We keep hearing the same thing from technical schools, labs and small machine shops: they want a real six-axis robot arm with an electric two-finger gripper on a bench, and the industrial ones are too big and too dear. I want one in our catalogue, about 120 a year, at no more than €9,000 in parts and labour, without the control cabinet. It should carry 5 kg including the gripper, with that load's centre up to 70 mm out from the tool flange, and reach 850 mm from the base's axis to the flange. The first three axes should do 180°/s, the wrist axes 280°/s, and the base should turn 150° each way. The gripper takes parts up to 15 mm thick.

It goes on our pedestals, which have four clearance holes for M10 on a 120 mm square, open from below. The base, with its plugs in, has to stay within 220 x 350 mm. Two people lift it, so 30 kg at most. Customers reach through guards, so forearm and straight wrist must pass a 180 mm round opening at any roll. Tools bolt on to ISO 9409-1-31.5-4-M5. Our cabinet has 200 V and 48 V servo drives, 24 V and 5 V; plan on 600 W average. Dry rooms only.

No cables outside the arm, please; students snag them. If the power drops, it mustn't sag, and after three months unplugged it must still know where it is. If the control fails at full speed with full load, the first three axes must stop without breaking a casting or a gear. We mill, turn and assemble in-house, and have the usual suppliers nearby: moulders, sheet-metal shops, forges, print bureaus, foundries for sand and die work, extruders, rubber and gear houses, painters.

**Design reasoning**

## What 5 kg at 850 mm asks of each axis

The reach is split as 15 mm forward to the shoulder, 390 mm of upper arm, 360 mm to the wrist centre and 85 mm to the flange: 850 mm. The load's centre is then 905 mm from the shoulder axis, so the load alone asks 5 x 9.81 x 0.905 = 44 N m. The links' own weight adds about as much again. Totals are estimates; the motor column assumes a gear efficiency of 70 %.

| Axis | Gravity, N m | Rated / peak, N m | Motor needs / has, N m | Brake at the joint, N m |
|---|---|---|---|---|
| J1 base | 0 | 63 / 137 | – | 120 |
| J2 shoulder | 85 | 87 / 217 | 1.01 / 1.27 | 180 |
| J3 elbow | 34 | 40 / 82 | 0.49 / 0.64 | 150 |
| J4 forearm roll | 8 | 18 / 43 | 0.14 / 0.32 | 25 |
| J5 wrist | 8 | 10 / 30 | 0.11 / 0.16 | 30 |
| J6 tool | 0 on axis | 5 / 11 | – | 6 |

Strain wave reducers give these torques in one stage, 80 to 120:1, each with a crossed roller bearing that also carries the link. Brakes sit on the motors, so 1.5 N m at J2 becomes 180 N m at the arm. At J2 ten M6 screws at 9 kN each, with friction of 0.15 at 25 mm radius, hold 337 N m against the 217 N m peak.

## Getting drives and cables past each other

| Choice | Taken | Rejected, and why |
|---|---|---|
| Shoulder, elbow | Fork: reducer on one side, hollow axle for cables on the other | One-sided joint with a hollow reducer: the hollow size 25 is rated at 63 N m, and J2 needs 85 |
| J2, J3, J5 motors | Across the link, with a 1:1 belt | In line with the reducer: at J5 an 80 mm motor outside the gear ends 140 mm from the forearm's line; the opening allows 90 |
| J1 motor | Upright beside the axis, with a belt | On the axis: it blocks the cables' way up |
| J4, J6 motors | Frameless, round a cable tube | A 40 mm servo beside J4's 12 mm tube reaches 46 mm from the axis; the elbow's nose has a radius of 36 |
| Links | Sand cast | Milled from solid: most of each block becomes chips. Die cast: nine dies for 120 arms a year |

Four catalogue servos with belts, ordered with short shafts and tapped flanges, serve the cost aim; only J4 and J6 get motors built up from parts. The belts take no ratio, so both pulleys of a stage have the same teeth. Motors slide 1.5 mm each way in slots to tighten them.

The catalogue gear sets go into slim housings that the gear maker cuts to our drawing, because stock housings don't fit these links. That costs lead time and money, and the gear maker still has to quote both.

## One harness, no loops outside

Each drive has its own braided sleeve. The bundle rises through a tube in J1, goes through hollow axles at J2 and J3, through the J4 tube, and makes one turn round J5 under the wrist's cover before it enters the last axle. A clip or rubber grip on both sides of each joint from J1 to J5 keeps the pull off the plugs. A six-way slip ring takes gripper supply, signals and earth over J6. Three latched connectors at the back lead to the cabinet.

Multi-turn encoders keep their count on two 2.4 Ah lithium cells. At 0.2 mA that is 4.8 / 0.0002 = 24,000 h.

## Stopping a runaway arm

J1 has a steel dog under the turret that meets a sliding shoe at 171.5° each way. The shoe squeezes a polyurethane buffer through 16° at 63.25 mm radius, or 17.7 mm. For an estimated 57 J that is 3.2 kN on average, and about twice that at the end. But a motor that still pushes with its peak of 137 N m adds 38 J on the way, which makes 5.4 kN and about 11 at the end. J1's buffers must be sized again for that.

J2 and J3 land on screwed buffers just outside their ranges of -100° to 130° and -110° to 145°. I estimate 16 and 12 kN at the end of a full-speed hit. The gear of the joint that hits then only stops its own motor, but that joint's bearings carry most of the reaction. The J2 and J3 axles are held by friction and may shift within their play of 0.8 and 0.6 mm. After such a hit the buffer is changed, the axle centred again, and the support bearing checked, since it is rated at only 6.1 kN at J2 and 3.4 kN at J3.

A blow at J2 also overloads J3's gear: 200°/s stopped in 5° is 70 rad/s² on average, so the load alone puts 5 x 0.905 x 0.515 x 70 = 163 N m on it, and about 326 at the end, where 147 is allowed in an emergency. A blow at J3, 250°/s stopped in 3° or 182 rad/s², puts 5 x 0.515 x 0.155 x 182 = 73 N m on J5's gear, and about 145 at the end, where the catalogue allows about 70; a blow at J2 gives that gear about 98. The J2 and J3 buffers must give way over well over twice the angle, since the forearm's own weight comes on top, and that costs some range. The angle, and whether such tall blocks find room, are still to be worked out.

## Pieces, and what 120 a year does to them

| Pieces | Material | Process | What it asks |
|---|---|---|---|
| Base, drum, two cheeks, upper arm, side piece, elbow housing, fork, wrist body | A356 | Sand cast, milled | Draft, 2 mm stock on machined faces, cast walls of 5 mm and up |
| Foot, connector panel, motor plate, pointer | 6061-T6 | Milled | Cutter radii in pockets |
| Stop dog and shoe | 42CrMo4 | Milled | Rounded root on the shoe's tooth |
| Six stop buffers | TPU, 60 Shore D | Milled | Plain blocks, no mould |
| Axles, rotor shafts | C45 | Turned | Journals in one chucking |
| Motor cans, end caps, spacers, rings, coupling, grip holder | 6061-T6 | Turned | Cans and caps: fits in one chucking |
| Tool flange, fingers, finger blanks | 7075-T6 | Turned, milled | – |
| Eight covers and shells | ABS | Printed, painted | 2.5 mm walls, screw bosses |
| Cable tubes | 304 | Sawn | Stock sizes |
| Five gaskets | Foam | Laser cut | Stops that set the squeeze |

Six cover shapes would need six moulds; at this volume and cost aim, printing wins. The small sheet pieces are a deck plate in 5052, a galvanised battery clamp, nitrile finger pads and an FR4 board; J4's tube bush is turned from acetal. Bought in: reducers, motors, brakes, encoders, belts, bearings, seals, connectors, slip ring and gripper.

## Bolting down, and the tool end

The rear box overhangs two of the four bolts, so no key reaches them from above. All four holes are tapped through the 15 mm foot, and the bolts come up through the pedestal. J2's peak of 217 N m over 120 mm and two bolts is 0.9 kN each. A full-speed hit at J2 asks more: 16 kN at about 70 mm from its axis is 1,120 N m, or 4.7 kN each, against some 20 kN of clamping at 40 N m.

The gripper opens to 19 mm and squeezes with 140 N. With friction of 0.4 on two pads it holds 112 N on a dry part.

## Putting it together, and taking it apart

1. Fit the J1 reducer, stop parts and seal to the base, then slide in the motor on its plate from the back.
2. Add the drum, the cheek with the J2 motor, the buffers, and the second cheek.
3. Hold the upper arm between the cheeks. Push in the reducer from one side, then bearing and axle from the other. The elbow follows in the same way, with a removable side piece.
4. Build the J4 drive on the bench and push it into the elbow. Add fork, cable tube and wrist, then the J6 drive.
5. Thread the harness as each joint closes. Plug in, tension belts, zero the axes, and fit covers and gripper.

The J2, J3 and J5 belts and the J5 motor are reached behind covers, the J1 drive behind the connector panel. The slow jobs are the J3 motor, which only comes off with the side piece, after its reducer, and the J2 motor, which needs the second cheek off.

## Check against the brief

| Target | Verdict |
|---|---|
| 5 kg, centre 70 mm out | To be tested: J2 needs about 85 of its rated 87 N m at full stretch |
| 850 mm reach | Met: 850 |
| 180 and 280°/s | To be tested: set for 200 and 320 at the slowest axes; the J2, J3 and J5 motors then turn at 4,000, 4,200 and 5,300 rpm, above their rated 3,000 |
| Base 150° each way | Met: 170. Beyond 150 the controller holds J2 under 125° |
| 15 mm parts | Met: 19 |
| M10 on 120 mm square; ISO flange | Met: four M10 threads on 120 x 120 mm; four M5 on a 31.5 mm circle, with a 20 mm recess and a 5 mm pin |
| 220 x 350 mm | Met: 181 x 288 over the plugs' hoods, with the turret's pointer swung round; 62 mm are left for cable glands at the back |
| 30 kg | Met on estimate: 26 |
| 180 mm opening | Met: 154 over the wrist covers |
| Cabinet's voltages | Met: 200 V drives for J1, J2, J3 and J5, 48 V for J4 and J6, 24 V for brakes and gripper, 5 V for encoders |
| 600 W average | To be tested: the motors are rated at 1,200 W in all |
| No outside cables | Met: they run inside from the connector panel to the gripper's plug |
| No sag without power | Missed: the brakes hold about twice J2's load, but the arm drops a little until they close. The cabinet's contactor must no longer cut torque and brake current together: the torque goes only once the brakes have closed, and stored charge feeds drives and encoders until then; how much charge has to be worked out |
| Three months unplugged | Met by calculation: 24,000 h |
| Safe stop after a control fault | Missed: a blow at J2 also overloads the gears of J3 and J5 and tilts J1's bearing with about 1,120 N m, and one at J3 overloads J5's gear and bends J4's bearing with about 340 N m from the load alone. The buffers of J1, J2 and J3 must be changed as described above, and both bearings worked out against their static ratings, then tested. The castings' stress under 11, 16 and 12 kN at J1, J2 and J3 must be calculated too |
| Dry rooms | Met; shoulder covers and forearm shells have no gasket |
| €9,000 | Not costed: the parts list must be priced and our hours added before release. Catalogue servos, sand castings and printed covers serve it |

Two more weak spots. The heaviest part asks about 103 N of the pads in a brake stop. Oil can bring the friction down to about 0.1, which holds only 28 N, so every oily part needs fingers of its own shape, whatever it weighs. The heaviest dry one is held with 112 N, a margin of 1.1 where friction grips are usually sized for 2, so above half that weight dry parts too must sit in fingers milled to their shape. The manual must say so, and each arm comes with two finger blanks to mill, which have the fingers' stem and screw hole. They lie loose in the box, so the model leaves them out. The first castings should be sectioned, since the thick places depend on chills.

The model that follows doesn't have the longer J2 and J3 buffers or the resized J1 ones yet, and the cabinet's later torque cut and its stored charge are still open. All of these must be settled before you sell the first arm.

design.py (build123d, millimetres) builds the pieces and their assembly, and ends with product, the parts list, where each made piece names the folder of its shop programs. Its other words: bodies: what moves as one, the first standing still; joins: how the copies of a body hold; joints: a tree, each at 0 in the pose drawn; couples: gears, screws, belts and cables; cables: drawn only; order: each copy with the way it comes from, and how far; show: about six seconds of the product at work; stands: false if it is held, hung or bolted down; mounted: what a wall, door or bench holds; yearly: how many are made in a year; spec: the ratings, loads, sizes and flows of such a product; drives: what moves each axis; tools: tool points with their payload; tolerances: datums, sizes and fits that matter, by piece. Part 1 of 5:

FILE: design.py
"""Six-axis table-top arm, 5 kg payload, 850 mm to the flange, with an electric two-finger gripper.

Each link is drawn in its own frame: origin on its joint, X along the link, Y across it (drives on the -Y side, cables on +Y).
"""
import math
from dataclasses import dataclass, replace
from functools import cache

from build123d import *


# ---------------------------------------------------------------- axes
J1_POSE, J2_POSE, J3_POSE, J4_POSE, J5_POSE, J6_POSE = 3, -35, 127.7, -13, 52, 40
J2_X, J2_Z = 15, 350
UPPER_ARM = 390
J4_RISE = 13  # the forearm's line lies above J3
ELBOW_NOSE, SEAM_GAP, FORK = 150, 2, 208  # 360 from J3 to the wrist centre
TOOL_FACE = 85

GROUND = Location()
TURRET = Rot(0, 0, J1_POSE)
ARM = TURRET * Pos(J2_X, 0, J2_Z) * Rot(0, J2_POSE - 90, 0)
ELBOW = ARM * Pos(UPPER_ARM, 0, 0) * Rot(0, J3_POSE, 0)
FOREARM = ELBOW * Pos(ELBOW_NOSE + SEAM_GAP, 0, J4_RISE) * Rot(J4_POSE, 0, 0)
WRIST = FOREARM * Pos(FORK, 0, 0) * Rot(0, J5_POSE, 0)
TOOL = WRIST * Rot(J6_POSE, 0, 0)

# ---------------------------------------------------------------- shop practice
DRAFT, ROOF = 1.5, 1.2  # degrees on castings, from the middle plane, and the rise that this gives the rear box
STOCK = 2  # on cast faces that are machined
LEAD_IN = 0.5
SLIP = 0.04  # a spigot is this much under its bore
GLUE_GAP = 0.05
RETAINER = 0.03  # play of a ring that is set with retaining compound
DOWEL_PRESS, DOWEL_SLIP = -0.02, 0.03  # on the size of a dowel's hole
FLOAT = 0.5  # end play of a support bearing on its axle: the reducer alone locates the link
MASTER_PIN, MASTER_DEPTH = 3, 5  # a gauge pin through two links finds a joint's zero
COVER_WALL, COVER_BOSS_R = 2.5, 4.8
FOAM, GASKET = 1.5, 1  # a gasket as cut, and the gap that the stops round the screws squeeze it to
COVER_STOP_D, PANEL_STOP_D = 5.6, 8
PITCH = {2: 0.4, 2.5: 0.45, 3: 0.5, 4: 0.7, 5: 0.8, 6: 1, 10: 1.5}
CLEAR = {2: 2.4, 2.5: 2.9, 3: 3.4, 4: 4.5, 5: 5.5, 6: 6.6}
HEAD = {2: 3.8, 2.5: 4.5, 3: 5.5, 4: 7, 5: 8.5, 6: 10}  # ISO 4762
HEX_KEY = {2: 1.5, 2.5: 2, 3: 2.5, 4: 3, 5: 4, 6: 5}
COUNTERBORE = {2: 4.3, 2.5: 5, 3: 6.2, 4: 7.8, 5: 9.5, 6: 11}

# ---------------------------------------------------------------- foot, base and connector panel
FOOT, FOOT_T, FOOT_CORNER, FOOT_PAD, FOOT_RELIEF = 140, 15, 4, 30, 3
FOOT_BLEND = 30  # degrees of the cone in which the barrel's overhang runs out into the foot's sides
ANCHOR_SQUARE, ANCHOR_M = 120, 10  # the rear box overhangs two holes, so all are tapped: the bolts come up through the table or pedestal, at 40 N m
BASE_R, BASE_TOP, BASE_WALL = 75, 228, 5
BOX_BACK = -98
BOX = [(46, 8), (64, 60), (64, 155), (53, 210)]  # half width and height of the rear box's corners
BOX_WALL, BOX_CORNER = 6, 3
BASE_RING_R, SHELF_T, SEAL_SHELF_R = 56, 10, 65  # inside the base
LEDGE, LEDGE_IN, LEDGE_TOP, LEDGE_T = (-84, -44), 31.5, 125, 8  # two ledges carry the J1 motor's plate, and lead its heat into the walls
PLATE, PLATE_T, PLATE_SCREW_AT = (65, 92, 5), 8, (-64, 39)
# J1's stop: a steel dog under the drum meets a shoe at 171.5 degrees each way. The shoe slides in a groove between two polyurethane buffers,
# each of which takes 57 J, the stretched and loaded arm at full speed, in 16 degrees and with 7 kN
GROOVE, GROOVE_END, GROOVE_LUG = (57.5, 69), 62, (60.5, 80)  # radii, and degrees from the back; the lugs' inner radius and end
SHOE_HALF, SHOE_H, SHOE_PLAY, BUFFER_H = 15, 18.5, 0.3, 16  # the drum shuts the shoe in from above
TOOTH_R, TOOTH_HALF, TOOTH_H = (46, 56), 4.25, 9  # of shoe and dog alike
DOG_AT, DOG_W, DOG_T, DOG_PITCH = 49, 14, 10, 19
PANEL_T, PANEL_FLOOR = 33, 10
PANEL_FRONT = BOX_BACK - GASKET
PANEL_BACK = PANEL_FRONT - PANEL_T
PANEL_INSIDE, PANEL_BOSS_R, PANEL_CUTTER_R = PANEL_BACK + PANEL_FLOOR, 6, 5.5
LAMP, LAMP_X, LAMP_STEM = (27, 36, 4), -116, 8
BOARD, BOARD_AT, BOARD_HOLES, BOARD_T, BOARD_SPACER = (46, 44), (27, 112), (38, 36), 1.6, 6
BOARD_SOCKETS = ((-16, 0), (16, 0), (3, 14))  # two cells and the encoder loom
CELL_D, CELL_L, CELLS_AT = 14.5, 50, (-21, 175)  # two AA lithium cells
STRAP_T, STRAP_W, STRAP_FOOT, STRAP_BEND = 1, 20, 11, 1
CELL_POCKET, CELL_PAD, CELL_SEAT = (50.8, 33, 4), (46, 24, 3), -2  # the cells lie this far into a pocket, on foam that the clamp squeezes by a third
STRAP_HALF, STRAP_H, STRAP_SCREWS = CELL_D + 0.1, CELL_SEAT + CELL_D, 43
EARTH_AT, EARTH_BOSS_R = (-52, 62), 7
# The earth wires' crimp terminals
RING_TERMINAL_HOLE = {3: 3.2, 4: 4.3}  # hole in the ring, by the screw
RING_TERMINAL_B = {3: 6, 4: 8.5}  # ring's outer diameter
RING_TERMINAL_T = 0.8  # ring thickness
RING_TERMINAL_F = 7.8  # from the stud's axis to the sleeve
RING_TERMINAL_H = 10.5  # sleeve length
RING_TERMINAL_BARREL = {3: 3.4, 4: 4.0}  # barrel's outer diameter; its bore is BARREL - 2 T
RING_TERMINAL_BARRELL = 4.8  # barrel length
RING_TERMINAL_SLEEVE = 4.9  # sleeve diameter before crimping

# ---------------------------------------------------------------- turret
TURRET_FOOT, DECK = BASE_TOP + 1, 276
CHEEK_IN, CHEEK_OUT, TURRET_HALF = 38, 52, 73
SHOULDER_R = 59
NECK_R, TURRET_FLOOR = 60, 201  # what reaches down into the base
MOTOR_BAY = (-35.5, 29.5)
TONGUE, TONGUE_FOOT = (-41, 34), 207  # the drive cheek reaches below the seam to carry the motor
DECK_PLATE, DECK_T, DECK_TAB = (-39, 38), 2, 44  # its tab is screwed under the support cheek's arch, and it slides out with that cheek
MOTOR_LIFT = 15  # the J2 motor rises this far in its cheek to clear the base's rim
DECK_BEVELS = ((-52, 192), (45, -42.5))  # where each edge of the deck starts to fall away from the arm's overrun, and at what angle
WEDGE_BACK, WEDGE_TIP, WEDGE_W, WEDGE_LOW, WEDGE_HIGH, WEDGE_NOSE = 70, 90, 20, 230, 248, 4.5
PEG_D, PEG_L, PEG_R, PEG_ANGLES = 5, 5, 52.5, (55, 125)
TURRET_LEVELS = dict(back=(252, 277, 306, 340), front=(300, 282, 267, 255, 242))
# The turret's outline at each distance from its middle: how far the head is drawn in, then x of the back and of the front at the levels above
TURRET_ROWS = {0: (-1.5, (-74.5, -71, -63, -55), (59, 52, 52, 61, 73)),
               20: (-0.8, (-72, -68, -60.5, -53.5), (58, 51, 51, 59, 70)),
               38: (0, (-64, -60.5, -57.5, -51.5), (57, 50, 50, 55, 62)),
               52: (1.5, (-55, -56, -55.5, -50), (55.5, 49, 47.5, 50, 52.5)),
               62: (4, (-45, -51, -52.5, -47.5), (53, 46, 43, 42.5, 42.5)),
               69: (7, (-34, -44.5, -49, -44.5), (49.5, 42, 37, 33.5, 31)),
               73: (10.5, (-24, -38.5, -45, -41), (45.5, 37, 30.5, 25, 20))}

# ---------------------------------------------------------------- upper arm
ARM_HALF, ARM_EDGE, ARM_WALL = 36, 5, 5  # width
ARM_BACK, ARM_BACK_FROM = 48.5, 140
WAIST, ARM_ROOT, ARM_BLEND = (190, -16.5), (58, -29), 30
ELBOW_CHEEK_R = 48.5
FLARE_FROM, FLARE_TO = 210, 246
ELBOW_CHEEK_IN, ELBOW_CHEEK_OUT = 37.5, 50
SIDE_SEAM, SIDE_STEP = 193, 26
FOLD_FRONT, FOLD_BACK, CROTCH_R = (148.3, 24.7), (114, 52.6), 11  # the crotch clears the elbow housing to the end of its overrun: fold angle, distance from J3
SIDE_CROTCH = 0.8  # the housing's draft lets the side piece come this much nearer
LANDINGS, LANDING_R = ((78, 79), (68, -54)), 40  # centres of the two swellings that make the wall 14 thick where it lands on J2's buffers
FAR_WINDOW, FAR_WINDOW_AT = (60, 60, 16), (283, 10)  # lies wholly inside the cover's gasket, 4 from its screw's thread
HAND_HOLE, HAND_HOLE_AT, CLIP_BOSS = (21, 32), (217, 13), 25  # under the side piece; it leads to a clip on a boss in the hollow
BARREL_ROOM_R, TOE_WALL = 52, 12
ELBOW_COVER_R, ELBOW_COVER_END, ELBOW_COVER_END_R = 45.5, (281, 10), 40
ELBOW_COVER_CORNERS = (257, -24), (264, 46)
ELBOW_COVER_ROWS = [(0, 0), (7, 0.8), (13, 3), (17, 7)]  # height, and how far the outline is drawn in

# ---------------------------------------------------------------- elbow housing
ELBOW_R, ELBOW_HALF, ELBOW_EDGE, ELBOW_WALL = 52, 35, 6, 5
NOSE_R, NOSE_CONE = 36, 16
ELBOW_BELLY, ELBOW_BLEND = -24, 30
ELBOW_RIDGE, RIDGE_H = (-6, 50), 2  # the top starts with a step on the barrel, and runs out toward the nose
ELBOW_ROOM_R, TUNNEL, CAP_ROOM = 45, (51, 118), (45.5, 49)
RING_D, RING_T, RING_PCD, RING_SPIGOT, RING_DEPTH = 102, 4, 94, 80, 6

# ---------------------------------------------------------------- forearm
NECK_HALF, NECK_DEPTH, FORE_EDGE = 35, 33.5, 9
FORK_R, FORK_TAPER_FROM = 31, 120
FORK_FLARE_FROM, FORK_FLARE_TO, FORK_CROWN = 62, 100, 53
FORK_IN, FORK_OUT, CROTCH = 27, 48, 151  # widths
SHELL_FROM, SHELL_END, SHELL_IN, SHELL_GAP = 8, 82, 26, 0.25
FORK_ROOM, CROTCH_WALL = (30, 25), 5  # half width and half depth
DRIVER_HOLE = 38  # in the crotch, for the J4 output screws
BRIDGE_FACE, BRIDGE_END = 20.5, 66  # a wall under the far shell carries clip, earth screw and connectors
WRIST_COVER_R, WRIST_COVER_HALF, WRIST_COVER_TAIL, WRIST_COVER_CORNER = 28, 31, 88, 93
WRIST_COVER_ROWS = [(0, 0), (12, 0.5), (19, 2.4), (24, 6.5)]  # heights

# ---------------------------------------------------------------- wrist and gripper
WRIST_R, WRIST_HALF, WRIST_EDGE, WRIST_FACE, WRIST_NOSE_HALF = 29.5, 25, 7, 50, 28
WRIST_ROOM_R, WRIST_CEILING, WRIST_FRONT_R = 23, 14.5, 27
LEAD_WAY = (35, 40)  # bore and depth: the J6 drive goes in with its single wires lying flat in the 3.5 round its can
BLACK_RING_D, BLACK_RING_FROM, BLACK_RING_TO = 51, 52.5, 59.5
FLANGE_D, FLANGE_FROM = 47, 61
ISO_PCD, ISO_RECESS, ISO_PIN, ISO_STEP = 31.5, 20, 5, (39.97, 6)  # ISO 9409-1-31.5-4-M5: recess 20 H7, step 40 h8; the gripper's collar covers them
FLANGE_WEB = 3
FLANGE_SOCKET, SOCKET_NOSE = (8, 6.5), (5, 3)  # for the tool's supply and signals, in the flange's recess
COUPLING_D, COUPLING_T, COUPLING_SPIGOT, COUPLING_BORE = 42, 8, 2.5, 10
COLLAR_R, COLLAR, COLLAR_SEAMS = 23, (80, 97), (84, 93.5)
GRIPPER_R, GRIPPER_TIP_R, GRIPPER_SCOOP, GRIPPER_END, GRIPPER_FLAT = 22, 21.5, 114, 139, 7.5
JAW_IN, JAW_OUT, JAW_HALF, JAW_BACK, JAW_FACE = 9.5, 20, 6, 124, 132.5
JAW_STROKE, JAW_RACK, JAW_RAIL = 9.45, 119, (125, 128, 7)
JAW_POSE = 2
FINGER_D, FINGER_Y, FINGER_TIP = 10, 14, 171
FINGER_PAD, PAD_POCKET, PAD_AT, FINGER_SCREW = (25, 5.4, 2), 1, 153, 14.5  # the walls of a pocket take the shear off each pad
FINGER_FLAT = JAW_IN + FINGER_PAD[2] - PAD_POCKET
TENSION = 1.5  # a motor slides this far each way to tighten its belt

# ================================================================ screws, dowels and seats, as design and programs share them
UP, DOWN, NEAR, FAR, AHEAD, BACK = (0, 0, 1), (0, 0, -1), (0, -1, 0), (0, 1, 0), (1, 0, 0), (-1, 0, 0)
ABOVE, BELOW = (Align.CENTER, Align.CENTER, Align.MIN), (Align.CENTER, Align.CENTER, Align.MAX)


def polar(r, degrees, about=(0, 0)):
    return about[0] + r * math.cos(math.radians(degrees)), about[1] + r * math.sin(math.radians(degrees))


def circle_of(pcd, count, z, start=0):
    return [(*polar(pcd / 2, start + 360 * k / count), z) for k in range(count)]


def corners_of(dx, dy, about=(0, 0)):
    return [(about[0] + i * dx / 2, about[1] + j * dy / 2) for i, j in ((1, 1), (-1, 1), (-1, -1), (1, -1))]


def at_y(points, y):
    return [(x, y, z) for x, z in points]


def facing(origin, way):
    return Location(Plane(origin, x_dir=(0, 1, 0) if abs(Vector(way).X) > 0.9 else (1, 0, 0), z_dir=way))


@dataclass(frozen=True)
class Holes:
    """Places on a face; way points out of it."""
    points: list
    way: tuple

    def moved(self, place):
        turn = Location((0, 0, 0), place.orientation)
        return replace(self, points=[tuple((place * Pos(p)).position) for p in self.points], way=tuple((turn * Pos(self.way)).position))

    def mirrored(self):
        return replace(self, points=[(x, -y, z) for x, y, z in self.points], way=(self.way[0], -self.way[1], self.way[2]))

    def places(self, below=0):
        return [Location(Plane(Vector(p) - Vector(self.way) * below, z_dir=self.way)) for p in self.points]


@dataclass(frozen=True)
class Screws(Holes):
    """Points are where the heads bear. grip: from there to the tapped face; sunk: depth of the counterbore; through: a wall tapped right through."""
    m: float
    length: float
    grip: float
    sunk: float = 0
    through: float = 0
    standard: str = "ISO4762"

    @property
    def thread(self):
        return self.through or round(self.length - self.grip + 1.5 * PITCH[self.m] + 0.1, 1)

    @property
    def drilled(self):
        return self.through or round(self.thread + 1.5 * PITCH[self.m] + 0.2, 1)


@dataclass(frozen=True)
class Bore(Holes):
    """Flat-bottomed round seats. A fit is finished to H7 and has a lead-in."""
    d: float
    depth: float
    fit: bool = False


def side_bore(centre, y0, y1, d, fit=False):
    """A seat across a link, from its mouth at y0 to its floor at y1."""
    return Bore(at_y([centre], y0), FAR if y0 > y1 else NEAR, d, abs(y1 - y0), fit)


# ================================================================ drives
@dataclass(frozen=True)
class Reducer:
    """A housed strain wave gear with its crossed roller bearing. z runs to the output; the flange seats on z = 0."""
    name: str
    ratio: int
    grams: tuple  # housing, output, input
    od: float
    flange: tuple  # from, to
    bolts: tuple  # circle, count, thread, length, grip
    rear: tuple  # diameter, z
    front: tuple
    out: tuple
    out_bolts: tuple  # as bolts; two spring pins of the same size stand among them
    cup: tuple  # the flexspline: pitch diameter, z of its mouth and of its bottom
    hub: tuple  # the input's end: diameter, z
    bore: float = 0
    hub_bolts: tuple = ()
    back_bolts: tuple = ()  # circle, angles, thread, length, grip
    spigot: float = 0  # centres a motor can
    tube_seat: float = 0  # in the output

    def flange_screws(self, through=0):
        pcd, count, m, length, grip = self.bolts
        way = 1 if self.flange[1] else -1
        return Screws(circle_of(pcd, count, way * grip), (0, 0, way), m, length, grip, max(self.flange[1] - self.flange[0] - grip, 0), through)

    def output_places(self, z, pins):
        pcd, count = self.out_bolts[:2]
        return [p for k, p in enumerate(circle_of(pcd, count + 2, z)) if (k % (count // 2 + 1) == 0) == pins]

    def output_screws(self, sunk=0):
        m, length, grip = self.out_bolts[2:]
        return Screws(self.output_places(self.out[1] + grip, False), UP, m, length, grip, sunk)

    def output_pins(self, sunk=0):
        """Their holes, through the link and on into the output."""
        m, length, grip = self.out_bolts[2:]
        return Bore(self.output_places(self.out[1] + grip + sunk, True), UP, m, sunk + length + 0.5)

    def hub_screws(self, sunk=0):
        pcd, count, m, length, grip = self.hub_bolts
        return Screws(circle_of(pcd, count, self.hub[1] - grip), DOWN, m, length, grip, sunk)

    def back_screws(self):
        pcd, angles, m, length, grip = self.back_bolts
        return Screws([(*polar(pcd / 2, a), self.rear[1] - grip) for a in angles], DOWN, m, length, grip)


DIAGONALS = (45, 135, 225, 315)
# The cups' diameters and lengths and the ratings are catalogue ones. Stock housings would not go into these links: the gear maker cuts the circular spline
# and the rollers' outer track into a slim housing of this drawing
R1 = Reducer("strain wave reducer, hollow unit 25, 80 to 1, 63 N m, bore 29, with crossed roller bearing", 80, (1040, 320, 260), 115, (0, 9), (102, 12, 4, 12, 4.5),
             (90, -21), (90, 18), (70, 21), (50, 8, 5, 12, 4.5), (63.5, -17, 9.5), (42, -27), 29, (35.5, 6, 3, 10, 5.5), (78, (60,), 4, 8, 0))
R2 = Reducer("strain wave reducer, high torque unit 25, 120 to 1, 87 N m, with crossed roller bearing and input shaft", 120, (600, 340, 240), 94, (-9, 0), (85, 12, 4, 12, 4.5),
             (75, -9), (75, 35), (64, 38), (50, 10, 6, 16, 8), (63.5, -6.5, 25.5), (14, -21))
R3 = Reducer("strain wave reducer, unit 20, 100 to 1, 40 N m, with crossed roller bearing and input shaft", 100, (300, 200, 150), 73, (-8, 0), (66, 12, 3, 10, 4),
             (58, -8), (58, 29), (50, 32), (38, 8, 5, 16, 8), (50.8, -6, 21), (14, -20))
R4 = Reducer("strain wave reducer, hollow unit 17, 80 to 1, 22 N m, bore 13, with crossed roller bearing", 80, (290, 110, 90), 64, (0, 8), (58, 8, 3, 10, 4),
             (51, -22), (51, 13), (40, 16), (30, 8, 4, 12, 6), (43.2, -15, 7), (28, -23.5), 13, (22.5, 4, 2.5, 6, 2), (45.5, DIAGONALS, 2.5, 8, 3), 36)
R5 = Reducer("strain wave reducer, high torque unit 14, 100 to 1, 10 N m, with crossed roller bearing and input shaft", 100, (210, 74, 46), 50, (-26.5, 0), (44, 10, 2.5, 30, 24),
             (38, -26.5), (38, 7), (28, 10), (22, 8, 3, 10, 4), (35.6, -24.5, -1.5), (8, -36))
R6 = Reducer("strain wave reducer, hollow unit 11, 100 to 1, 5 N m, bore 5.2, with crossed roller bearing", 100, (112, 44, 26), 47, (0, 5), (42, 6, 2.5, 12, 6.5),
             (36, -6), (34, 20), (26, 22.5), (14, 6, 2.5, 8, 3), (27.9, -4, 15), (19, -7), 5.2, (14.5, 4, 2, 6, 2), (32, DIAGONALS, 2, 6, 2), 25, 4.6)
PILOT = 2  # an output enters its link this far
RUNNING, CUP_WALL = 0.3, 0.8  # between the parts of a bought unit, and a flexspline's wall with its teeth


@dataclass(frozen=True)
class Servo:
    """z runs along the shaft; the flange face is z = 0."""
    name: str
    grams: tuple  # case, rotor
    square: float
    corner: float
    length: float  # over the cap
    cap: tuple  # the encoder's: diameter, length
    pilot: float
    pcd: float
    m: float
    shaft: tuple  # diameter, length
    rotor: tuple
    frame: tuple = ()  # the flange's thickness, and the corner radius of the frame behind it

    def screws(self, length, grip, sunk=0, standard="ISO4762"):
        return Screws(circle_of(self.pcd, 4, grip, 45), UP, self.m, length, grip, sunk, standard=standard)


# The servos have catalogue flanges and pilots, and are ordered with short shafts and tapped flange holes: the 400 W with an angled plug, the others with a flying lead
M400 = Servo("AC servo motor 400 W, 200 V, 1.27 N m, 60 flange, with 1.5 N m brake and 17 bit multi-turn absolute encoder", (1200, 330), 60, 8, 108, (42, 20), 50, 70, 4, (14, 21), (32, 48))
M200 = Servo("AC servo motor 200 W, 200 V, 0.64 N m, 60 flange, with 1.5 N m brake and 17 bit multi-turn absolute encoder", (900, 220), 60, 8, 97, (42, 27), 50, 70, 4, (14, 24), (32, 26), (12, 24))
M50 = Servo("AC servo motor 50 W, 200 V, 0.16 N m, 6000 rpm at most, 40 flange, with 0.3 N m brake and 17 bit multi-turn absolute encoder", (380, 70), 40, 6, 80, (32, 20), 30, 46, 3, (8, 25), (20, 18))
ROTOR_FRONT = 12
KEY = {14: (5, 2), 8: (3, 1.2)}  # DIN 6885: width, and height above the shaft


@dataclass(frozen=True)
class BeltStage:
    """Two equal HTD pulleys. lift: from the motor's flange to the belt's middle."""
    pitch: float
    teeth: int
    belt_teeth: int
    width: float
    lift: float

    @property
    def r(self):
        return self.teeth * self.pitch / (2 * math.pi)

    @property
    def centres(self):
        return (self.belt_teeth - self.teeth) * self.pitch / 2


HTD = (0.114, 0.41, 0.6)  # in pitches: the land under the pitch line, a tooth's depth and its width
B1, B2, B3, B5 = BeltStage(5, 32, 57, 9, 14.5), BeltStage(5, 20, 63, 9, 15.5), BeltStage(5, 20, 63, 9, 18.5), BeltStage(3, 20, 77, 6, 21.5)


@dataclass(frozen=True)
class BuiltIn:
    """A frameless drive on the back of a hollow reducer, in the reducer's frame.

    The reducer centres the can, the can's spigot the brake, and the brake the end cap, whose skirt centres the encoder.
    Bearing, spacer, brake hub, spacer and encoder ring are stacked against the shaft's shoulder; hub and ring sit on its flat.
    The bearing's outer ring slides in the can, against a wave washer.
    """
    gear: Reducer
    motor_name: str
    brake_name: str
    grams: tuple  # stack, windings, rotor, brake, brake disc, encoder, encoder ring
    stack: float
    overhang: float
    gap_d: float
    rotor_bore: float
    bearing: tuple
    can_od: float
    brake: tuple  # diameter, length, screw circle
    tube: tuple  # diameter, wall
    cap: tuple  # carries the tube's far end: diameter, thickness behind the shaft, seat, and its boss's diameter and length

    @property
    def stack_front(self):
        return self.gear.hub[1] - self.gear.hub_bolts[4] - self.gear.hub_bolts[2] - 1 - self.overhang

    @property
    def bearing_front(self):
        return self.stack_front - self.stack - self.overhang - 1

    @property
    def can_end(self):
        return self.bearing_front - self.bearing[2] - 2.5

    @property
    def tail(self):
        return self.can_end - self.brake[1] - ENCODER_L

    @property
    def encoder_back(self):
        return self.can_end - 16

    @property
    def cap_end(self):
        return self.tail - self.cap[1]

    @property
    def skirt_end(self):
        return self.can_end - self.brake[1] + PILOT

    @property
    def bearing_back(self):
        return self.bearing_front - self.bearing[2]

    @property
    def spacer_backs(self):
        return self.bearing_back - SPACER_L, self.encoder_back - ENCODER_GAP

    @property
    def flat(self):
        return self.bearing[0] / 2 - SHAFT_FLAT

    @property
    def flat_end(self):
        return self.spacer_backs[0] + 1

    def brake_screws(self):
        """Through end cap, encoder and brake."""
        head = self.encoder_back - 5
        return Screws(circle_of(self.brake[2], 3, head, 60), DOWN, self.gear.hub_bolts[2], 25, self.can_end - head, head - self.cap_end)


ENCODER_L, ENCODER_GAP, LEAD_HOLE = 6.5, 0.6, 3
CAN_SPIGOT, SHAFT_FLAT, SPACER_L, SPACER_WALL = 1, 0.3, 3.5, 1.1
WAVE_ROOM, WAVE_FREE, WAVE_T, WAVE_W = 1, 1.6, 0.2, 1.6  # the washer presses with the shaft 0.4 off its place either way
D4 = BuiltIn(R4, "frameless servo motor 36 x 24, bore 16, 0.32 N m, 100 W, 48 V, 0.075 N m/A", "spring-applied brake 0.32 N m, 24 V, bore 15 with a flat, 39 x 14", (115, 27, 36, 85, 8, 6, 8),
             24, 3.5, 22, 16, (15, 24, 5), 40, (39, 14, 32), (12, 0.5), (46, 5, 16, 0, 0))
D6 = BuiltIn(R6, "frameless servo motor 25 x 16, bore 9, 0.1 N m, 50 W, 48 V, 0.045 N m/A", "spring-applied brake 0.06 N m, 24 V, bore 8 with a flat, 26 x 12", (39, 9, 13, 32, 4, 4, 1.5),
             16, 2.5, 14.5, 9, (8, 16, 5), 28, (26, 12, 21.5), (4.5, 0.5), (28, 2.5, 8.05, 12, 3))
SLIP_RING = (8, 9.5)  # in the end cap of J6
# The bush in J4's end cap: a cone leads the tube in, and a bell mouth behind the tube, narrower than its bore, keeps the harness off the steel
BUSH_FRONT, BUSH_FLANGE, BUSH_CONE, BUSH_BORE, BUSH_PRESS = D4.tail - 0.7, (18, 1), (14, 1.7), (12.15, 5.8), 0.08
THROAT, BELL_R = 10.2, 2.5  # at both ends of the tube
J4_LEAD_HOLE = Bore([(19.3, 0, D4.cap_end)], DOWN, 5.2, D4.skirt_end - D4.cap_end)  # the drive's leads are potted in it
J6_LEAD_HOLE = Bore([(D6.cap[0] / 2, 0, D6.encoder_back + 2.5)], AHEAD, LEAD_HOLE, 2)  # for the encoder's wires


@dataclass(frozen=True)
class Stub:
    """A hollow axle on the cable side. z runs into the link; the flange seats on z = 0, at y = seat."""
    flange: tuple
    bolts: tuple  # circle, count, thread, length
    spigot: float
    seat: float
    cheek: float  # y of the cheek's inner face
    link: float  # y of the link's side
    bearing: tuple
    bore: float
    play: float  # of its spigot
    hole: float  # of its screws

    def screws(self, through=0):
        pcd, count, m, length = self.bolts
        return Screws(circle_of(pcd, count, -self.flange[1], 180 / count), DOWN, m, length, self.flange[1], through=through)

    def place(self, centre):
        return facing((centre[0], self.seat, centre[1]), NEAR)

    def link_seats(self, floor, deeper=0):
        """The bearing's seat in the link, and the way through it to the heads of the output screws."""
        return [side_bore((0, 0), self.link, floor, self.bearing[1] - 3.5), side_bore((0, 0), self.link, self.link - self.bearing[2] - deeper, self.bearing[1] + RETAINER, True)]


J2_SEAT, J3_SEAT, J5_SEAT = 46, 44, 33
# The two cheeks of J2 and of J3 are not bored in line: there the axle floats, is centred by its bearing, and is then screwed fast.
S2 = Stub((86, 4), (76, 6, 4, 12), 66, CHEEK_OUT, CHEEK_IN, ARM_HALF, (50, 65, 7), 42, 0.8, 4.8)
S3 = Stub((R3.od, 4), (66, 6, 3, 10), R3.front[0], J3_SEAT, ELBOW_CHEEK_IN, ELBOW_HALF, (40, 52, 7), 33, 0.6, 3.6)
S5 = Stub((R5.od, 3), (44, 4, 2.5, 8), R5.front[0], J5_SEAT, FORK_IN, WRIST_HALF, (20, 32, 7), 15, SLIP, CLEAR[2.5])
SEAL1, SEAL2, SEAL3 = (2 * NECK_R, 140, 7.5), (R2.front[0], 90, 8), (R3.front[0], 72, 8)  # shaft, bore, width

# Where the units sit. A reducer's housing is placed in the frame of the link before it, its output in the link that it turns.
J2, J3, J5, AXIS = (J2_X, J2_Z), (UPPER_ARM, 0), (FORK, 0), (0, 0)
J1_SEAT, J4_SEAT = 170, ELBOW_NOSE - R4.flange[1]
J1_UNIT = Pos(0, 0, J1_SEAT)
J2_UNIT, J2_OUT = facing((J2_X, -J2_SEAT, J2_Z), FAR), facing((0, -J2_SEAT, 0), FAR)
J3_UNIT, J3_OUT = facing((UPPER_ARM, -J3_SEAT, 0), FAR), facing((0, -J3_SEAT, 0), FAR)
J4_UNIT, J4_OUT = facing((J4_SEAT, 0, J4_RISE), AHEAD), facing((J4_SEAT - ELBOW_NOSE - SEAM_GAP, 0, 0), AHEAD)
J5_UNIT, J5_OUT = facing((FORK, -J5_SEAT, 0), FAR), facing((0, -J5_SEAT, 0), FAR)
J6_UNIT = facing((WRIST_FACE, 0, 0), AHEAD)
FORK_FLANGE = J4_SEAT + R4.out[1] + R4.out_bolts[4] - ELBOW_NOSE - SEAM_GAP
J2_BELT_ANGLE, J3_BELT_ANGLE = 80, -5  # from the motor to the reducer
J2_MOTOR_AT, J3_MOTOR_AT, J5_MOTOR_AT = polar(-B2.centres, J2_BELT_ANGLE, J2), polar(-B3.centres, J3_BELT_ANGLE, J3), (FORK - B5.centres, 0)
J3_MOTOR_SEAT, J5_MOTOR_SEAT = 40, 43
J1_MOTOR = Pos(-B1.centres, 0, LEDGE_TOP)
J2_MOTOR, J3_MOTOR, J5_MOTOR = (facing((x, -y, z), NEAR) for (x, z), y in ((J2_MOTOR_AT, J2_SEAT), (J3_MOTOR_AT, J3_MOTOR_SEAT), (J5_MOTOR_AT, J5_MOTOR_SEAT)))
J1_TUBE, J1_TUBE_ENDS = (25, 1.5), (LEDGE_TOP, TURRET_FLOOR - 3)
J1_GRIP, J5_GRIP = (J1_TUBE[0] - 2 * J1_TUBE[1], 13, 20, 3), (9.6, 5.8, 7, 0.8)  # seat, bore, length and rim of the rubber sleeves that hold the harness to turret and wrist
HOLDER_RIM, HOLDER_RELIEF, HOLDER_NECK = 1, 0.6, 8  # the wrist's sleeve sits in a holder under the J5 bearing's outer ring, whose neck reaches into the stub axle
TURRET_UNDERSIDE, SEAL1_FLOOR = J1_SEAT + R1.out[1] - PILOT, 193


@dataclass(frozen=True)
class Connector:
    """A heavy-duty connector on the panel. z stands off the panel, x runs along the hood."""
    name: str
    at: tuple
    length: float
    width: float
    height: float
    slope: float
    gland: bool = False

    @property
    def place(self):
        return Location(Plane((PANEL_BACK, *self.at), x_dir=UP, z_dir=BACK))

    @property
    def window(self):
        return self.length - 10, self.width - 10

    def screws(self):
        return Screws([(x, y, 3) for x, y in corners_of(self.length + 11, self.width - 11)], UP, 3, 8, 3)


CONNECTORS = {"Power": Connector("heavy-duty connector, 42 poles 500 V 16 A with earth, bulkhead housing, hood and two levers, and a keyed plug for each drive on its back", (-28, 109), 82, 43, 65, 9),
              "Encoder": Connector("heavy-duty connector, 32 poles, screened, with a clamp for the screens, bulkhead housing, hood and two levers", (22, 163), 48, 36, 59, 6.5),
              "Tool": Connector("heavy-duty connector, 10 poles, bulkhead housing, side-entry hood and two levers, and a keyed plug on its back", (22, 60), 48, 36, 58, 5.5, True)}
INSERT_DEPTH, HOOD_SEAL = 14, (16, 19)
PINS_X = PANEL_BACK + INSERT_DEPTH
# Keyed, latching plugs: six poles for a motor (phases, earth with the power screen, brake) or the gripper, eight for an encoder (three pairs, their screen, a spare)
PLUG_L, PLUG_H, SIX_POLE, EIGHT_POLE, MATED = 14, 8.5, 9.5, 12.5, 25
DRIVE_PLUGS, TOOL_PLUGS, WRIST_PLUGS = ((SIX_POLE, EIGHT_POLE), PLUG_H), ((SIX_POLE,), PLUG_H), ((PLUG_H,) * 5, EIGHT_POLE)  # widths and height of a row; the wrist's stand on edge
HOLDER_T, HOLDER_WALL = 3, 1.2  # of the screwed cradle that an in-line row clips into
HARNESS_PLUGS = [(-33, 80 + PLUG_H * k) for k in range(6)]  # on the power connector's back, two side by side for each drive
LEVER_PIVOT, HOOD_PIN, LEVER_T, LEVER_TAB = (-15, 13), (-18, 28), 2.5, 12.5  # from the hood's end, and off the panel
LEVER_BORDER = (1.5, 0.7)  # width and depth of the step round a lever's cheek
LEVER = [(2.4, 21.5), (-1, 15), (-9, 9), (-16.5, 8.3), (-20, 13), (-17.5, 17.5), (-14.5, 23), (-14, 28), (-15, 32), (-10, 33.5), (-5, 31.5), (2.4, 27.5)]

# ---------------------------------------------------------------- base: screws and seats
FOOT_CIRCLE = 129
FOOT_SCREWS = Screws([(*polar(FOOT_CIRCLE / 2, a), FOOT_T - 5.5) for a in (30, 60, 120, -120, -60, -30)], DOWN, 6, 16, 5.5, FOOT_T - FOOT_RELIEF - 5.5)
FOOT_DOWELS = Bore([(*polar(FOOT_CIRCLE / 2, a), FOOT_T) for a in (0, 90)], UP, 6 + DOWEL_PRESS, 8, True)
BASE_DOWEL = Bore(FOOT_DOWELS.points[:1], DOWN, 6 + DOWEL_SLIP, 8.5, True)
TABLE_DOWELS = Bore([(47, 47, 0), (-47, -47, 0)], DOWN, 6, 8, True)
ANCHORS = Screws([(x, y, 0) for x, y in corners_of(ANCHOR_SQUARE, ANCHOR_SQUARE)], DOWN, ANCHOR_M, FOOT_T, 0, through=FOOT_T)
PANEL_HOLES = [(way * y, z) for y, z in ((41, 18), (57, 107), (45, 200)) for way in (1, -1)]
PANEL_SCREWS = Screws([(PANEL_BACK + 6, y, z) for y, z in PANEL_HOLES], BACK, 4, 35, BOX_BACK - PANEL_BACK - 6, 6)
SPACERS = Screws([(PANEL_INSIDE, y, z) for y, z in corners_of(*BOARD_HOLES, BOARD_AT)], AHEAD, 3, 6, 0)
BOARD_SCREWS = replace(SPACERS.moved(Pos(BOARD_SPACER + BOARD_T, 0, 0)), length=5, grip=BOARD_T)
CLAMP_SCREWS = Screws([(PANEL_INSIDE + STRAP_T, CELLS_AT[0], CELLS_AT[1] + way * STRAP_SCREWS / 2) for way in (1, -1)], AHEAD, 3, 6, STRAP_T)
EARTH_SCREW = Screws([(BOX_BACK - RING_TERMINAL_T, *EARTH_AT)], BACK, 4, 8, RING_TERMINAL_T)
MARK_ANGLE = -math.degrees(math.asin(WEDGE_W / 2 / BASE_R))
BASE_MARK = Bore([(*polar(BASE_R, MARK_ANGLE), BASE_TOP - 4)], (*polar(1, MARK_ANGLE), 0), 2, 1)  # the pointer's flank stands over it when J1 is at zero
LAMP_HOLE = Bore([(LAMP_X, 0, BOX[-1][1])], UP, LAMP_STEM + 0.2, BOX_WALL)
KEY_ANGLE = 135  # with J1 at -112 and at -152, a key reaches the J2 motor's lower screws through a plugged hole here
KEY_HOLE = Bore([(*polar(BASE_R, KEY_ANGLE), J2_MOTOR_AT[1] - M400.pcd / math.sqrt(8))], (*polar(1, KEY_ANGLE), 0), 10, BASE_WALL + 1)
J1_FLANGE_SCREWS = R1.flange_screws(through=SHELF_T).moved(J1_UNIT)
J1_HUB_SCREWS, J1_BELT_Z = R1.hub_screws().moved(J1_UNIT), LEDGE_TOP + B1.lift
PLATE_SCREWS = Screws([(PLATE_SCREW_AT[0], way * PLATE_SCREW_AT[1], LEDGE_TOP - LEDGE_T) for way in (1, -1)], DOWN, 6, 16, LEDGE_T, through=PLATE_T)
SLOT_END = PLATE_SCREW_AT[0] + PLATE_SCREWS.m / 2 + TENSION
DRIVER_WAYS = Bore([(x, y, FOOT_T) for x, y, _ in PLATE_SCREWS.points], DOWN, 12, 12)
J1_MOTOR_SCREWS = M400.screws(10, 3.5, PLATE_T - 3.5).moved(J1_MOTOR)
PLATE_HOLE = Bore([(-B1.centres, 0, LEDGE_TOP + PLATE_T)], UP, M400.pilot + 0.3, PLATE_T)
BASE_SEATS = [Bore([(0, 0, BASE_TOP)], UP, SEAL1[1], BASE_TOP - SEAL1_FLOOR, True), Bore([(0, 0, J1_SEAT + STOCK)], UP, R1.od + 3, STOCK), Bore([(0, 0, J1_SEAT)], UP, R1.rear[0], SHELF_T + 1, True)]

# ---------------------------------------------------------------- turret: screws and seats
J1_OUTPUT_SCREWS = R1.output_screws(sunk=TURRET_FLOOR - J1_SEAT - R1.out[1] - R1.out_bolts[4]).moved(J1_UNIT)
J1_OUTPUT_PINS = R1.output_pins(J1_OUTPUT_SCREWS.sunk).moved(J1_UNIT)
DRUM_DISH = Bore([(0, 0, TURRET_FLOOR)], UP, 34, TURRET_FLOOR - J1_TUBE_ENDS[1])
DRUM_SEATS = [Bore([(0, 0, TURRET_UNDERSIDE)], DOWN, R1.out[0], PILOT, True), Bore([(0, 0, TURRET_UNDERSIDE + PILOT)], DOWN, J1_TUBE[0] + 2 * GLUE_GAP, TURRET_FLOOR - TURRET_UNDERSIDE - PILOT, True)]
DOG_SCREWS = Screws([(DOG_AT, way * DOG_PITCH / 2, TURRET_UNDERSIDE + 5.5) for way in (1, -1)], DOWN, 5, 12, DOG_T - 5.5, 5.5)
CHEEK_POSTS = (-44, 39)
CHEEK_SCREWS = Screws(at_y([(x, z) for x in CHEEK_POSTS for z in (237, 267)], -CHEEK_IN - 7.5), NEAR, 6, 20, 7.5, CHEEK_OUT - CHEEK_IN - 7.5)
CHEEK_DOWELS = Bore(at_y([(x, 252) for x in CHEEK_POSTS], -CHEEK_OUT), NEAR, 6 + DOWEL_PRESS, CHEEK_OUT - CHEEK_IN, True)
DRUM_DOWEL = Bore(at_y([CHEEK_DOWELS.points[0][::2]], -CHEEK_IN), NEAR, 6 + DOWEL_SLIP, 8, True)
DECK_SCREWS = Screws([(sum(MOTOR_BAY) / 2 + way * (DECK_TAB / 2 - 7), CHEEK_OUT - 6, DECK) for way in (1, -1)], DOWN, 3, 8, DECK_T, standard="ISO7380")
WEDGE_SCREWS = Screws([(WEDGE_BACK + 6, y, WEDGE_LOW + 5.5) for y in (5, -5)], AHEAD, 3, 12, 6, WEDGE_TIP - WEDGE_BACK - 6)
J2_FLANGE_SCREWS = R2.flange_screws(through=J2_SEAT - CHEEK_IN).moved(J2_UNIT)
J2_MOTOR_SCREWS = M400.screws(12, CHEEK_OUT - J2_SEAT).moved(J2_MOTOR)
J2_STUB_SCREWS = S2.screws().moved(S2.place(J2))
DRIVE_CHEEK_SEATS = [side_bore(J2, -CHEEK_OUT, -J2_SEAT, R2.od + 1), side_bore(J2, -J2_SEAT, -CHEEK_IN, R2.front[0], True)]
SUPPORT_CHEEK_SEAT = side_bore(J2, CHEEK_OUT, CHEEK_IN, S2.spigot, True)
SHOULDER_COVER_SCREWS = Screws(at_y([(-46, 292), (42, 292)], -CHEEK_IN - 3.5), FAR, 3, 16, CHEEK_OUT - CHEEK_IN - 3.5, 3.5)
DRIVER_HOLES = Bore([(x, CHEEK_OUT, z) for x, _, z in SHOULDER_COVER_SCREWS.points], FAR, 7, CHEEK_OUT - CHEEK_IN)  # in the support cheek, in line with those screws
FAR_COVER_SCREWS = Screws(at_y([(-45, 314), (45, 305)], CHEEK_OUT + 8), FAR, 3, 16, 8, 15)
PEG_HOLES = Bore(at_y([polar(PEG_R, a, J2) for a in PEG_ANGLES], -CHEEK_OUT), NEAR, PEG_D + 0.3, PEG_L + 1)
INSERT_D, INSERT_L = 4, 6
CLIP_T, CLIP_REACH = 1.2, 5.5
TURRET_CLIP, ARM_CLIP, FORK_CLIP = ((-30.5, 296), 9.5, 90), ((328, 17), 8, -20), ((163, -6), 6, -12)  # place, bore (under its bundle's size), the way the cables run
HOLLOW_CLIP, ELBOW_CLIP, NECK_CLIP = ((215, 9), 11, 0), ((12.5, 10.5), 9.5, 0), ((20, 0), 8, 0)
J3_LEAD_CLIP, J4_LEAD_CLIP = ((24, 326), 4.8, 90), ((347, -10.5), 4.8, 0)
ELBOW_POST, NECK_POST, POST_STUD, LEAD_SPACER = BOARD_SPACER, 15, 6, 4  # posts under two of them, and a sleeve under the J4 lead's


def clip_place(clip, y, way=FAR):
    (x, z), _, angle = clip
    return facing((x, y, z), way) * Rot(0, 0, 90 - angle)


def clip_screw(clip, y, way=FAR, length=8):
    return Screws([(clip[1] / 2 + CLIP_REACH, 0, 2 * CLIP_T)], UP, 3, length, 2 * CLIP_T).moved(clip_place(clip, y, way))


def post_thread(screw, height, through=0):
    """For the spacer that this clip screw goes into."""
    return Screws([tuple(place.position) for place in screw.places(screw.grip + height)], screw.way, screw.m, POST_STUD, 0, through=through)


def holder_screws(row, through=0):
    return Screws([(MATED / 2, way * sum(row[0]) / 4, 1.2) for way in (1, -1)], UP, 3, 6, 1.2, HOLDER_T - 1.2, through, "ISO7380")


def earth_point(at, y, way, angle, m=4, length=6, through=0):
    """A link's earth terminal, on a face that is kept free of paint, and its screw. angle: the way the barrel points."""
    place = Location(Plane(at_y([at], y)[0], x_dir=at_y([polar(1, angle)], 0)[0], z_dir=way))
    return place, Screws([(0, 0, RING_TERMINAL_T)], UP, m, length, RING_TERMINAL_T, through=through).moved(place)


@dataclass(frozen=True)
class Buffer:
    """A polyurethane block that is screwed into a seat in one link, and that the next link lands on. Places are in X and Z."""
    corner: tuple  # the seat's inner one
    size: tuple  # from there, before the face is cut
    face: tuple  # the joint, the way from it square to the face, and the distance
    y: tuple
    bolt: tuple  # where its head bears, the way out, thread, length, grip, counterbore

    def span(self, k):
        return sorted((self.corner[k], self.corner[k] + self.size[k]))

    def screw(self, through=0):
        at, *sizes = self.bolt
        return Screws(at_y([at], sum(self.y) / 2), *sizes, through)


# The buffers take the stretched and loaded arm at full speed, with its motor and its weight, squeezed by a third and before metal meets.
# J2: 55 J in 5 degrees, with 16 kN at the end. J3: 19 J in 3 degrees, with 12 kN. That force goes from link to link: a gear only has to stop its own motor,
# with 130 N m at J2 and 120 at J3, where the catalogue allows 395 and 147 in an emergency. A buffer that has been hit is changed
J2_BACK_BUFFER = Buffer((-41.5, 263), (-17, 22), (J2, -84, 59.8), (-16, 16), ((-50, 268), UP, 4, 12, 5, 17))
J2_FRONT_BUFFER = Buffer((39, 258), (14, 29), (J2, 233.5, 34.5), (-17, 17), ((44, 264), AHEAD, 4, 12, 5, 9))
J3_BACK_BUFFER = Buffer((308, 37.5), (14, 10.5), (J3, 200, 52.3), (-14, 22), ((313, 40.5), UP, 3, 8, 3, 7.5))
J3_FRONT_BUFFER = Buffer((317, -6), (12, -15), (J3, 127, 27.4), (-6, 28), ((323, -9), DOWN, 3, 8, 3, 12))
BULGE, BUFFER_CORNER = 3.2, 3.2  # room at each end of a buffer, and the radius of its seat's corners


CLIP_POST, CLIP_POST_L, BASE_CLIP_BORE = R1.back_screws().moved(J1_UNIT), 50, 13  # the base's clip hangs under the reducer and takes the twist of J1 off the plugs
BASE_CLIP_PLACE = Location(Plane(Vector(CLIP_POST.points[0]) + (0, BASE_CLIP_BORE / 2 + CLIP_REACH, -CLIP_POST_L), x_dir=NEAR, z_dir=DOWN))
BASE_CLIP_SCREW = Screws([(BASE_CLIP_BORE / 2 + CLIP_REACH, 0, 2 * CLIP_T)], UP, CLIP_POST.m, 8, 2 * CLIP_T).moved(BASE_CLIP_PLACE)
TURRET_CLIP_SCREW, ARM_CLIP_SCREW, FORK_CLIP_SCREW = clip_screw(TURRET_CLIP, CHEEK_OUT), clip_screw(ARM_CLIP, ELBOW_CHEEK_OUT), clip_screw(FORK_CLIP, FORK_OUT)
STUB_FACE = S2.seat + S2.flange[1]
J3_LEAD_CLIP_SCREW, HOLLOW_CLIP_SCREW = clip_screw(J3_LEAD_CLIP, STUB_FACE), clip_screw(HOLLOW_CLIP, CLIP_BOSS, NEAR)
J4_LEAD_CLIP_SCREW = replace(clip_screw(J4_LEAD_CLIP, ELBOW_CHEEK_OUT + LEAD_SPACER, length=12), grip=2 * CLIP_T + LEAD_SPACER)
STUB_CLIP_THREAD = J3_LEAD_CLIP_SCREW.moved(S2.place(J2).inverse())
# The connectors of the drives' flying leads, with x toward the drive: J3's under the far shoulder cover, J4's under the far elbow cover, the others under the forearm's shells
J3_INLINE, J4_INLINE = Location(Plane((J3_LEAD_CLIP[0][0], CHEEK_OUT, DECK + 2), x_dir=UP, z_dir=FAR)), facing((314, ELBOW_CHEEK_OUT, J4_LEAD_CLIP[0][1]), FAR)
WRIST_INLINE = facing((49, BRIDGE_FACE, 0), NEAR)
J3_HOLDER_SCREWS, J4_HOLDER_SCREWS = (holder_screws(DRIVE_PLUGS).moved(place) for place in (J3_INLINE, J4_INLINE))

TURRET_EARTH, TURRET_EARTH_SCREW = earth_point((-5, 291), CHEEK_OUT, FAR, 225)
J2_BUFFER_SCREWS = [J2_BACK_BUFFER.screw(), J2_FRONT_BUFFER.screw(J2_FRONT_BUFFER.corner[0] - MOTOR_BAY[1])]


def output_seats(gear, seat):
    """In a link driven from the side: room for the reducer's nose, and the pilot of its output."""
    face = gear.out[1] - seat
    return [side_bore(AXIS, face - PILOT - STOCK, face - PILOT, gear.front[0] + 3), side_bore(AXIS, face - PILOT, face, gear.out[0], True)]


# ---------------------------------------------------------------- upper arm: screws and seats
J2_OUTPUT_SCREWS = R2.output_screws().moved(J2_OUT)
J2_OUTPUT_PINS = R2.output_pins().moved(J2_OUT)
J2_WEB = (R2.out[1] - J2_SEAT - PILOT, R2.out[1] - J2_SEAT + R2.out_bolts[4])
ARM_NEAR_SEATS = [side_bore(AXIS, -ARM_HALF, SEAL2[2] - ARM_HALF, SEAL2[1], True), *output_seats(R2, J2_SEAT)]
ARM_FAR_SEATS = [*S2.link_seats(J2_WEB[1]), side_bore(J3, ELBOW_CHEEK_OUT, J3_SEAT, R3.od + 1), side_bore(J3, J3_SEAT, ELBOW_CHEEK_IN, S3.spigot, True)]
SIDE_PIECE_SEATS = [seat.mirrored() for seat in ARM_FAR_SEATS[2:]]
TOE_SCREWS = Screws(at_y([(201.5, 38), (201.5, -7)], -SIDE_STEP - 4.5), NEAR, 5, 12, 4.5, ARM_HALF - SIDE_STEP - 4.5)
CROTCH_SCREWS = Screws(at_y([(320.5, -8), (320.5, 8)], -SIDE_STEP - 18), NEAR, 5, 30, 18, ELBOW_CHEEK_OUT - SIDE_STEP - 18)
ARM_DOWELS = Bore(at_y([(201.5, 15.5), (328, -2)], -SIDE_STEP), NEAR, 4 + DOWEL_PRESS, 7, True)
SIDE_DOWEL = Bore(ARM_DOWELS.points[1:], FAR, 4 + DOWEL_SLIP, 6, True)
J3_FLANGE_SCREWS = R3.flange_screws(through=J3_SEAT - ELBOW_CHEEK_IN).moved(J3_UNIT)
J3_STUB_SCREWS = S3.screws(through=J3_SEAT - ELBOW_CHEEK_IN).moved(S3.place(J3))
J3_MOTOR_SCREWS = M200.screws(12, 5.5, ELBOW_CHEEK_OUT - J3_MOTOR_SEAT - 5.5).moved(J3_MOTOR)
ELBOW_COVER_HOLES = [polar(41.5, -17, J3), (333, -28), (338, 37), (247.5, 12)]
ELBOW_COVER_SCREWS = Screws(at_y(ELBOW_COVER_HOLES, -ELBOW_CHEEK_OUT - 10), NEAR, 3, 16, 10, 10)
ARM_EARTH, ARM_EARTH_SCREW = earth_point((329, 30), ELBOW_CHEEK_OUT, FAR, 170)
J3_BUFFER_SCREWS = [replace(buffer.screw(), standard="ISO7380") for buffer in (J3_BACK_BUFFER, J3_FRONT_BUFFER)]  # low heads stay clear of the elbow housing's overrun

# ---------------------------------------------------------------- elbow housing: screws and seats
J3_OUTPUT_SCREWS = R3.output_screws().moved(J3_OUT)
J3_OUTPUT_PINS = R3.output_pins().moved(J3_OUT)
J3_WEB = (R3.out[1] - J3_SEAT - PILOT, R3.out[1] - J3_SEAT + R3.out_bolts[4])
RING_PLACE = facing((0, RING_T - ELBOW_HALF, 0), FAR)
RING_SCREWS = Screws(circle_of(RING_PCD, 16, -1.3), DOWN, 2.5, 6, 1.3, RING_T - 1.3)
ELBOW_NEAR_SEATS = [side_bore(AXIS, -ELBOW_HALF, RING_T - ELBOW_HALF, 2 * ELBOW_R + 1), side_bore(AXIS, RING_T - ELBOW_HALF, RING_T + RING_DEPTH + 1 - ELBOW_HALF, RING_SPIGOT, True), *output_seats(R3, J3_SEAT)]
ELBOW_FAR_SEATS = S3.link_seats(J3_WEB[1])
ELBOW_FRONT_SEATS = [Bore([(ELBOW_NOSE, 0, J4_RISE)], AHEAD, R4.od + 0.5, R4.flange[1]), Bore([(J4_SEAT, 0, J4_RISE)], AHEAD, R4.rear[0], J4_SEAT - TUNNEL[1], True)]
J4_FLANGE_SCREWS = R4.flange_screws().moved(J4_UNIT)
ELBOW_CLIP_SCREW = clip_screw(ELBOW_CLIP, J3_WEB[1] + ELBOW_POST, length=6)  # it and the earth screw are reached through the stub axle
ELBOW_POST_THREAD = post_thread(ELBOW_CLIP_SCREW, ELBOW_POST, R3.out_bolts[4])
ELBOW_EARTH, ELBOW_EARTH_SCREW = earth_point((-4, -8), J3_WEB[1], FAR, 100, through=R3.out_bolts[4])

# ---------------------------------------------------------------- forearm: screws and seats
J4_OUTPUT_SCREWS = R4.output_screws().moved(J4_OUT)
J4_OUTPUT_PINS = R4.output_pins().moved(J4_OUT)
J4_FACE = FORK_FLANGE - R4.out_bolts[4]
FORK_REAR_SEATS = [Bore([(0, 0, 0)], BACK, R4.front[0] + 1, J4_FACE - PILOT), Bore([(J4_FACE - PILOT, 0, 0)], BACK, R4.out[0], PILOT, True),
                   Bore([(J4_FACE, 0, 0)], BACK, D4.tube[0] + 2 * GLUE_GAP, FORK_FLANGE - J4_FACE, True)]
FORK_SEATS = [side_bore(J5, -FORK_OUT, -J5_SEAT, R5.od + 0.5), side_bore(J5, -J5_SEAT, -FORK_IN, R5.front[0], True)]
J5_FLANGE_SCREWS = R5.flange_screws(through=J5_SEAT - FORK_IN).moved(J5_UNIT)
J5_STUB_SCREWS = S5.screws(through=J5_SEAT - FORK_IN).moved(S5.place(J5))
J5_MOTOR_SCREWS = M50.screws(10, FORK_OUT - J5_MOTOR_SEAT).moved(J5_MOTOR)
SHELL_SCREWS = Screws(at_y([(x, z) for x in (23.5, 74) for z in (28.5, -28.5)], -SHELL_IN - 2.4), NEAR, 3, 8, 2.4, 15)
WRIST_COVER_HOLES = [(92, 0), (151, 26), (151, -26)]
WRIST_COVER_SCREWS = Screws(at_y(WRIST_COVER_HOLES, -FORK_OUT - 14.5), NEAR, 3, 20, 14.5, 11)
BRIDGE_T = SHELL_IN - BRIDGE_FACE
NECK_CLIP_SCREW = clip_screw(NECK_CLIP, BRIDGE_FACE - NECK_POST, NEAR)
NECK_POST_THREAD = post_thread(NECK_CLIP_SCREW, NECK_POST, BRIDGE_T)
WRIST_HOLDER_SCREWS = holder_screws(WRIST_PLUGS, BRIDGE_T).moved(WRIST_INLINE)
FORK_EARTH, FORK_EARTH_SCREW = earth_point((21, -15), BRIDGE_FACE, NEAR, 35, through=BRIDGE_T)
FORK_DIMPLES = Bore([(x, 39, -NECK_DEPTH) for x in (125, 181)], DOWN, 3, 5)  # two blind holes under the far cheek

# ---------------------------------------------------------------- wrist and tool: screws and seats
J5_OUTPUT_SCREWS = R5.output_screws().moved(J5_OUT)
J5_OUTPUT_PINS = R5.output_pins().moved(J5_OUT)
J5_WEB = (R5.out[1] - J5_SEAT - PILOT, R5.out[1] - J5_SEAT + R5.out_bolts[4])
WRIST_NEAR_SEAT, WRIST_FAR_SEATS = output_seats(R5, J5_SEAT)[1], S5.link_seats(J5_WEB[1], HOLDER_RIM)
WRIST_FRONT_SEAT = Bore([(WRIST_FACE, 0, 0)], AHEAD, R6.rear[0], 12, True)
WRIST_LEAD_WAY = Bore(WRIST_FRONT_SEAT.points, AHEAD, *LEAD_WAY)
WRIST_EARTH, WRIST_EARTH_SCREW = earth_point((3, 0), J5_WEB[1], FAR, 180, 3, 4, R5.out_bolts[4])
J6_FLANGE_SCREWS = replace(R6.flange_screws(), sunk=BLACK_RING_TO - WRIST_FACE - R6.bolts[4])
FLANGE_END = TOOL_FACE - WRIST_FACE  # ring, flange and coupling are drawn in the frame of the J6 reducer
COUPLING_SCREWS = Screws(circle_of(ISO_PCD, 4, FLANGE_END + 2.7, 45), UP, 5, 10, 2.7, COUPLING_T - 2.7)
FLANGE_PIN = Bore([(ISO_PCD / 2, 0, FLANGE_END)], UP, ISO_PIN, 7, True)  # one pin keys flange, coupling and gripper
GRIPPER_PIN = replace(FLANGE_PIN.moved(Pos(0, 0, COUPLING_T)), way=DOWN, d=ISO_PIN + DOWEL_SLIP, depth=6)
GRIPPER_SCREWS = [Screws([(*polar(COLLAR_R, a), FLANGE_END + COUPLING_T / 2)], (*[round(v) for v in polar(1, a)], 0), 4, 8, COLLAR_R - COUPLING_D / 2, standard="ISO7380")
                  for a in (90, 180, 270)]  # they clamp the thin collar on the coupling
FINGER_SCREWS = Screws([(FINGER_TIP - 4.5, FINGER_SCREW, 0)], AHEAD, 3, 40, FINGER_TIP - 4.5 - JAW_FACE, 4.5)
ZERO_MARK = Bore([(-FLANGE_D / 2, 0, 20)], BACK, 2, 1)
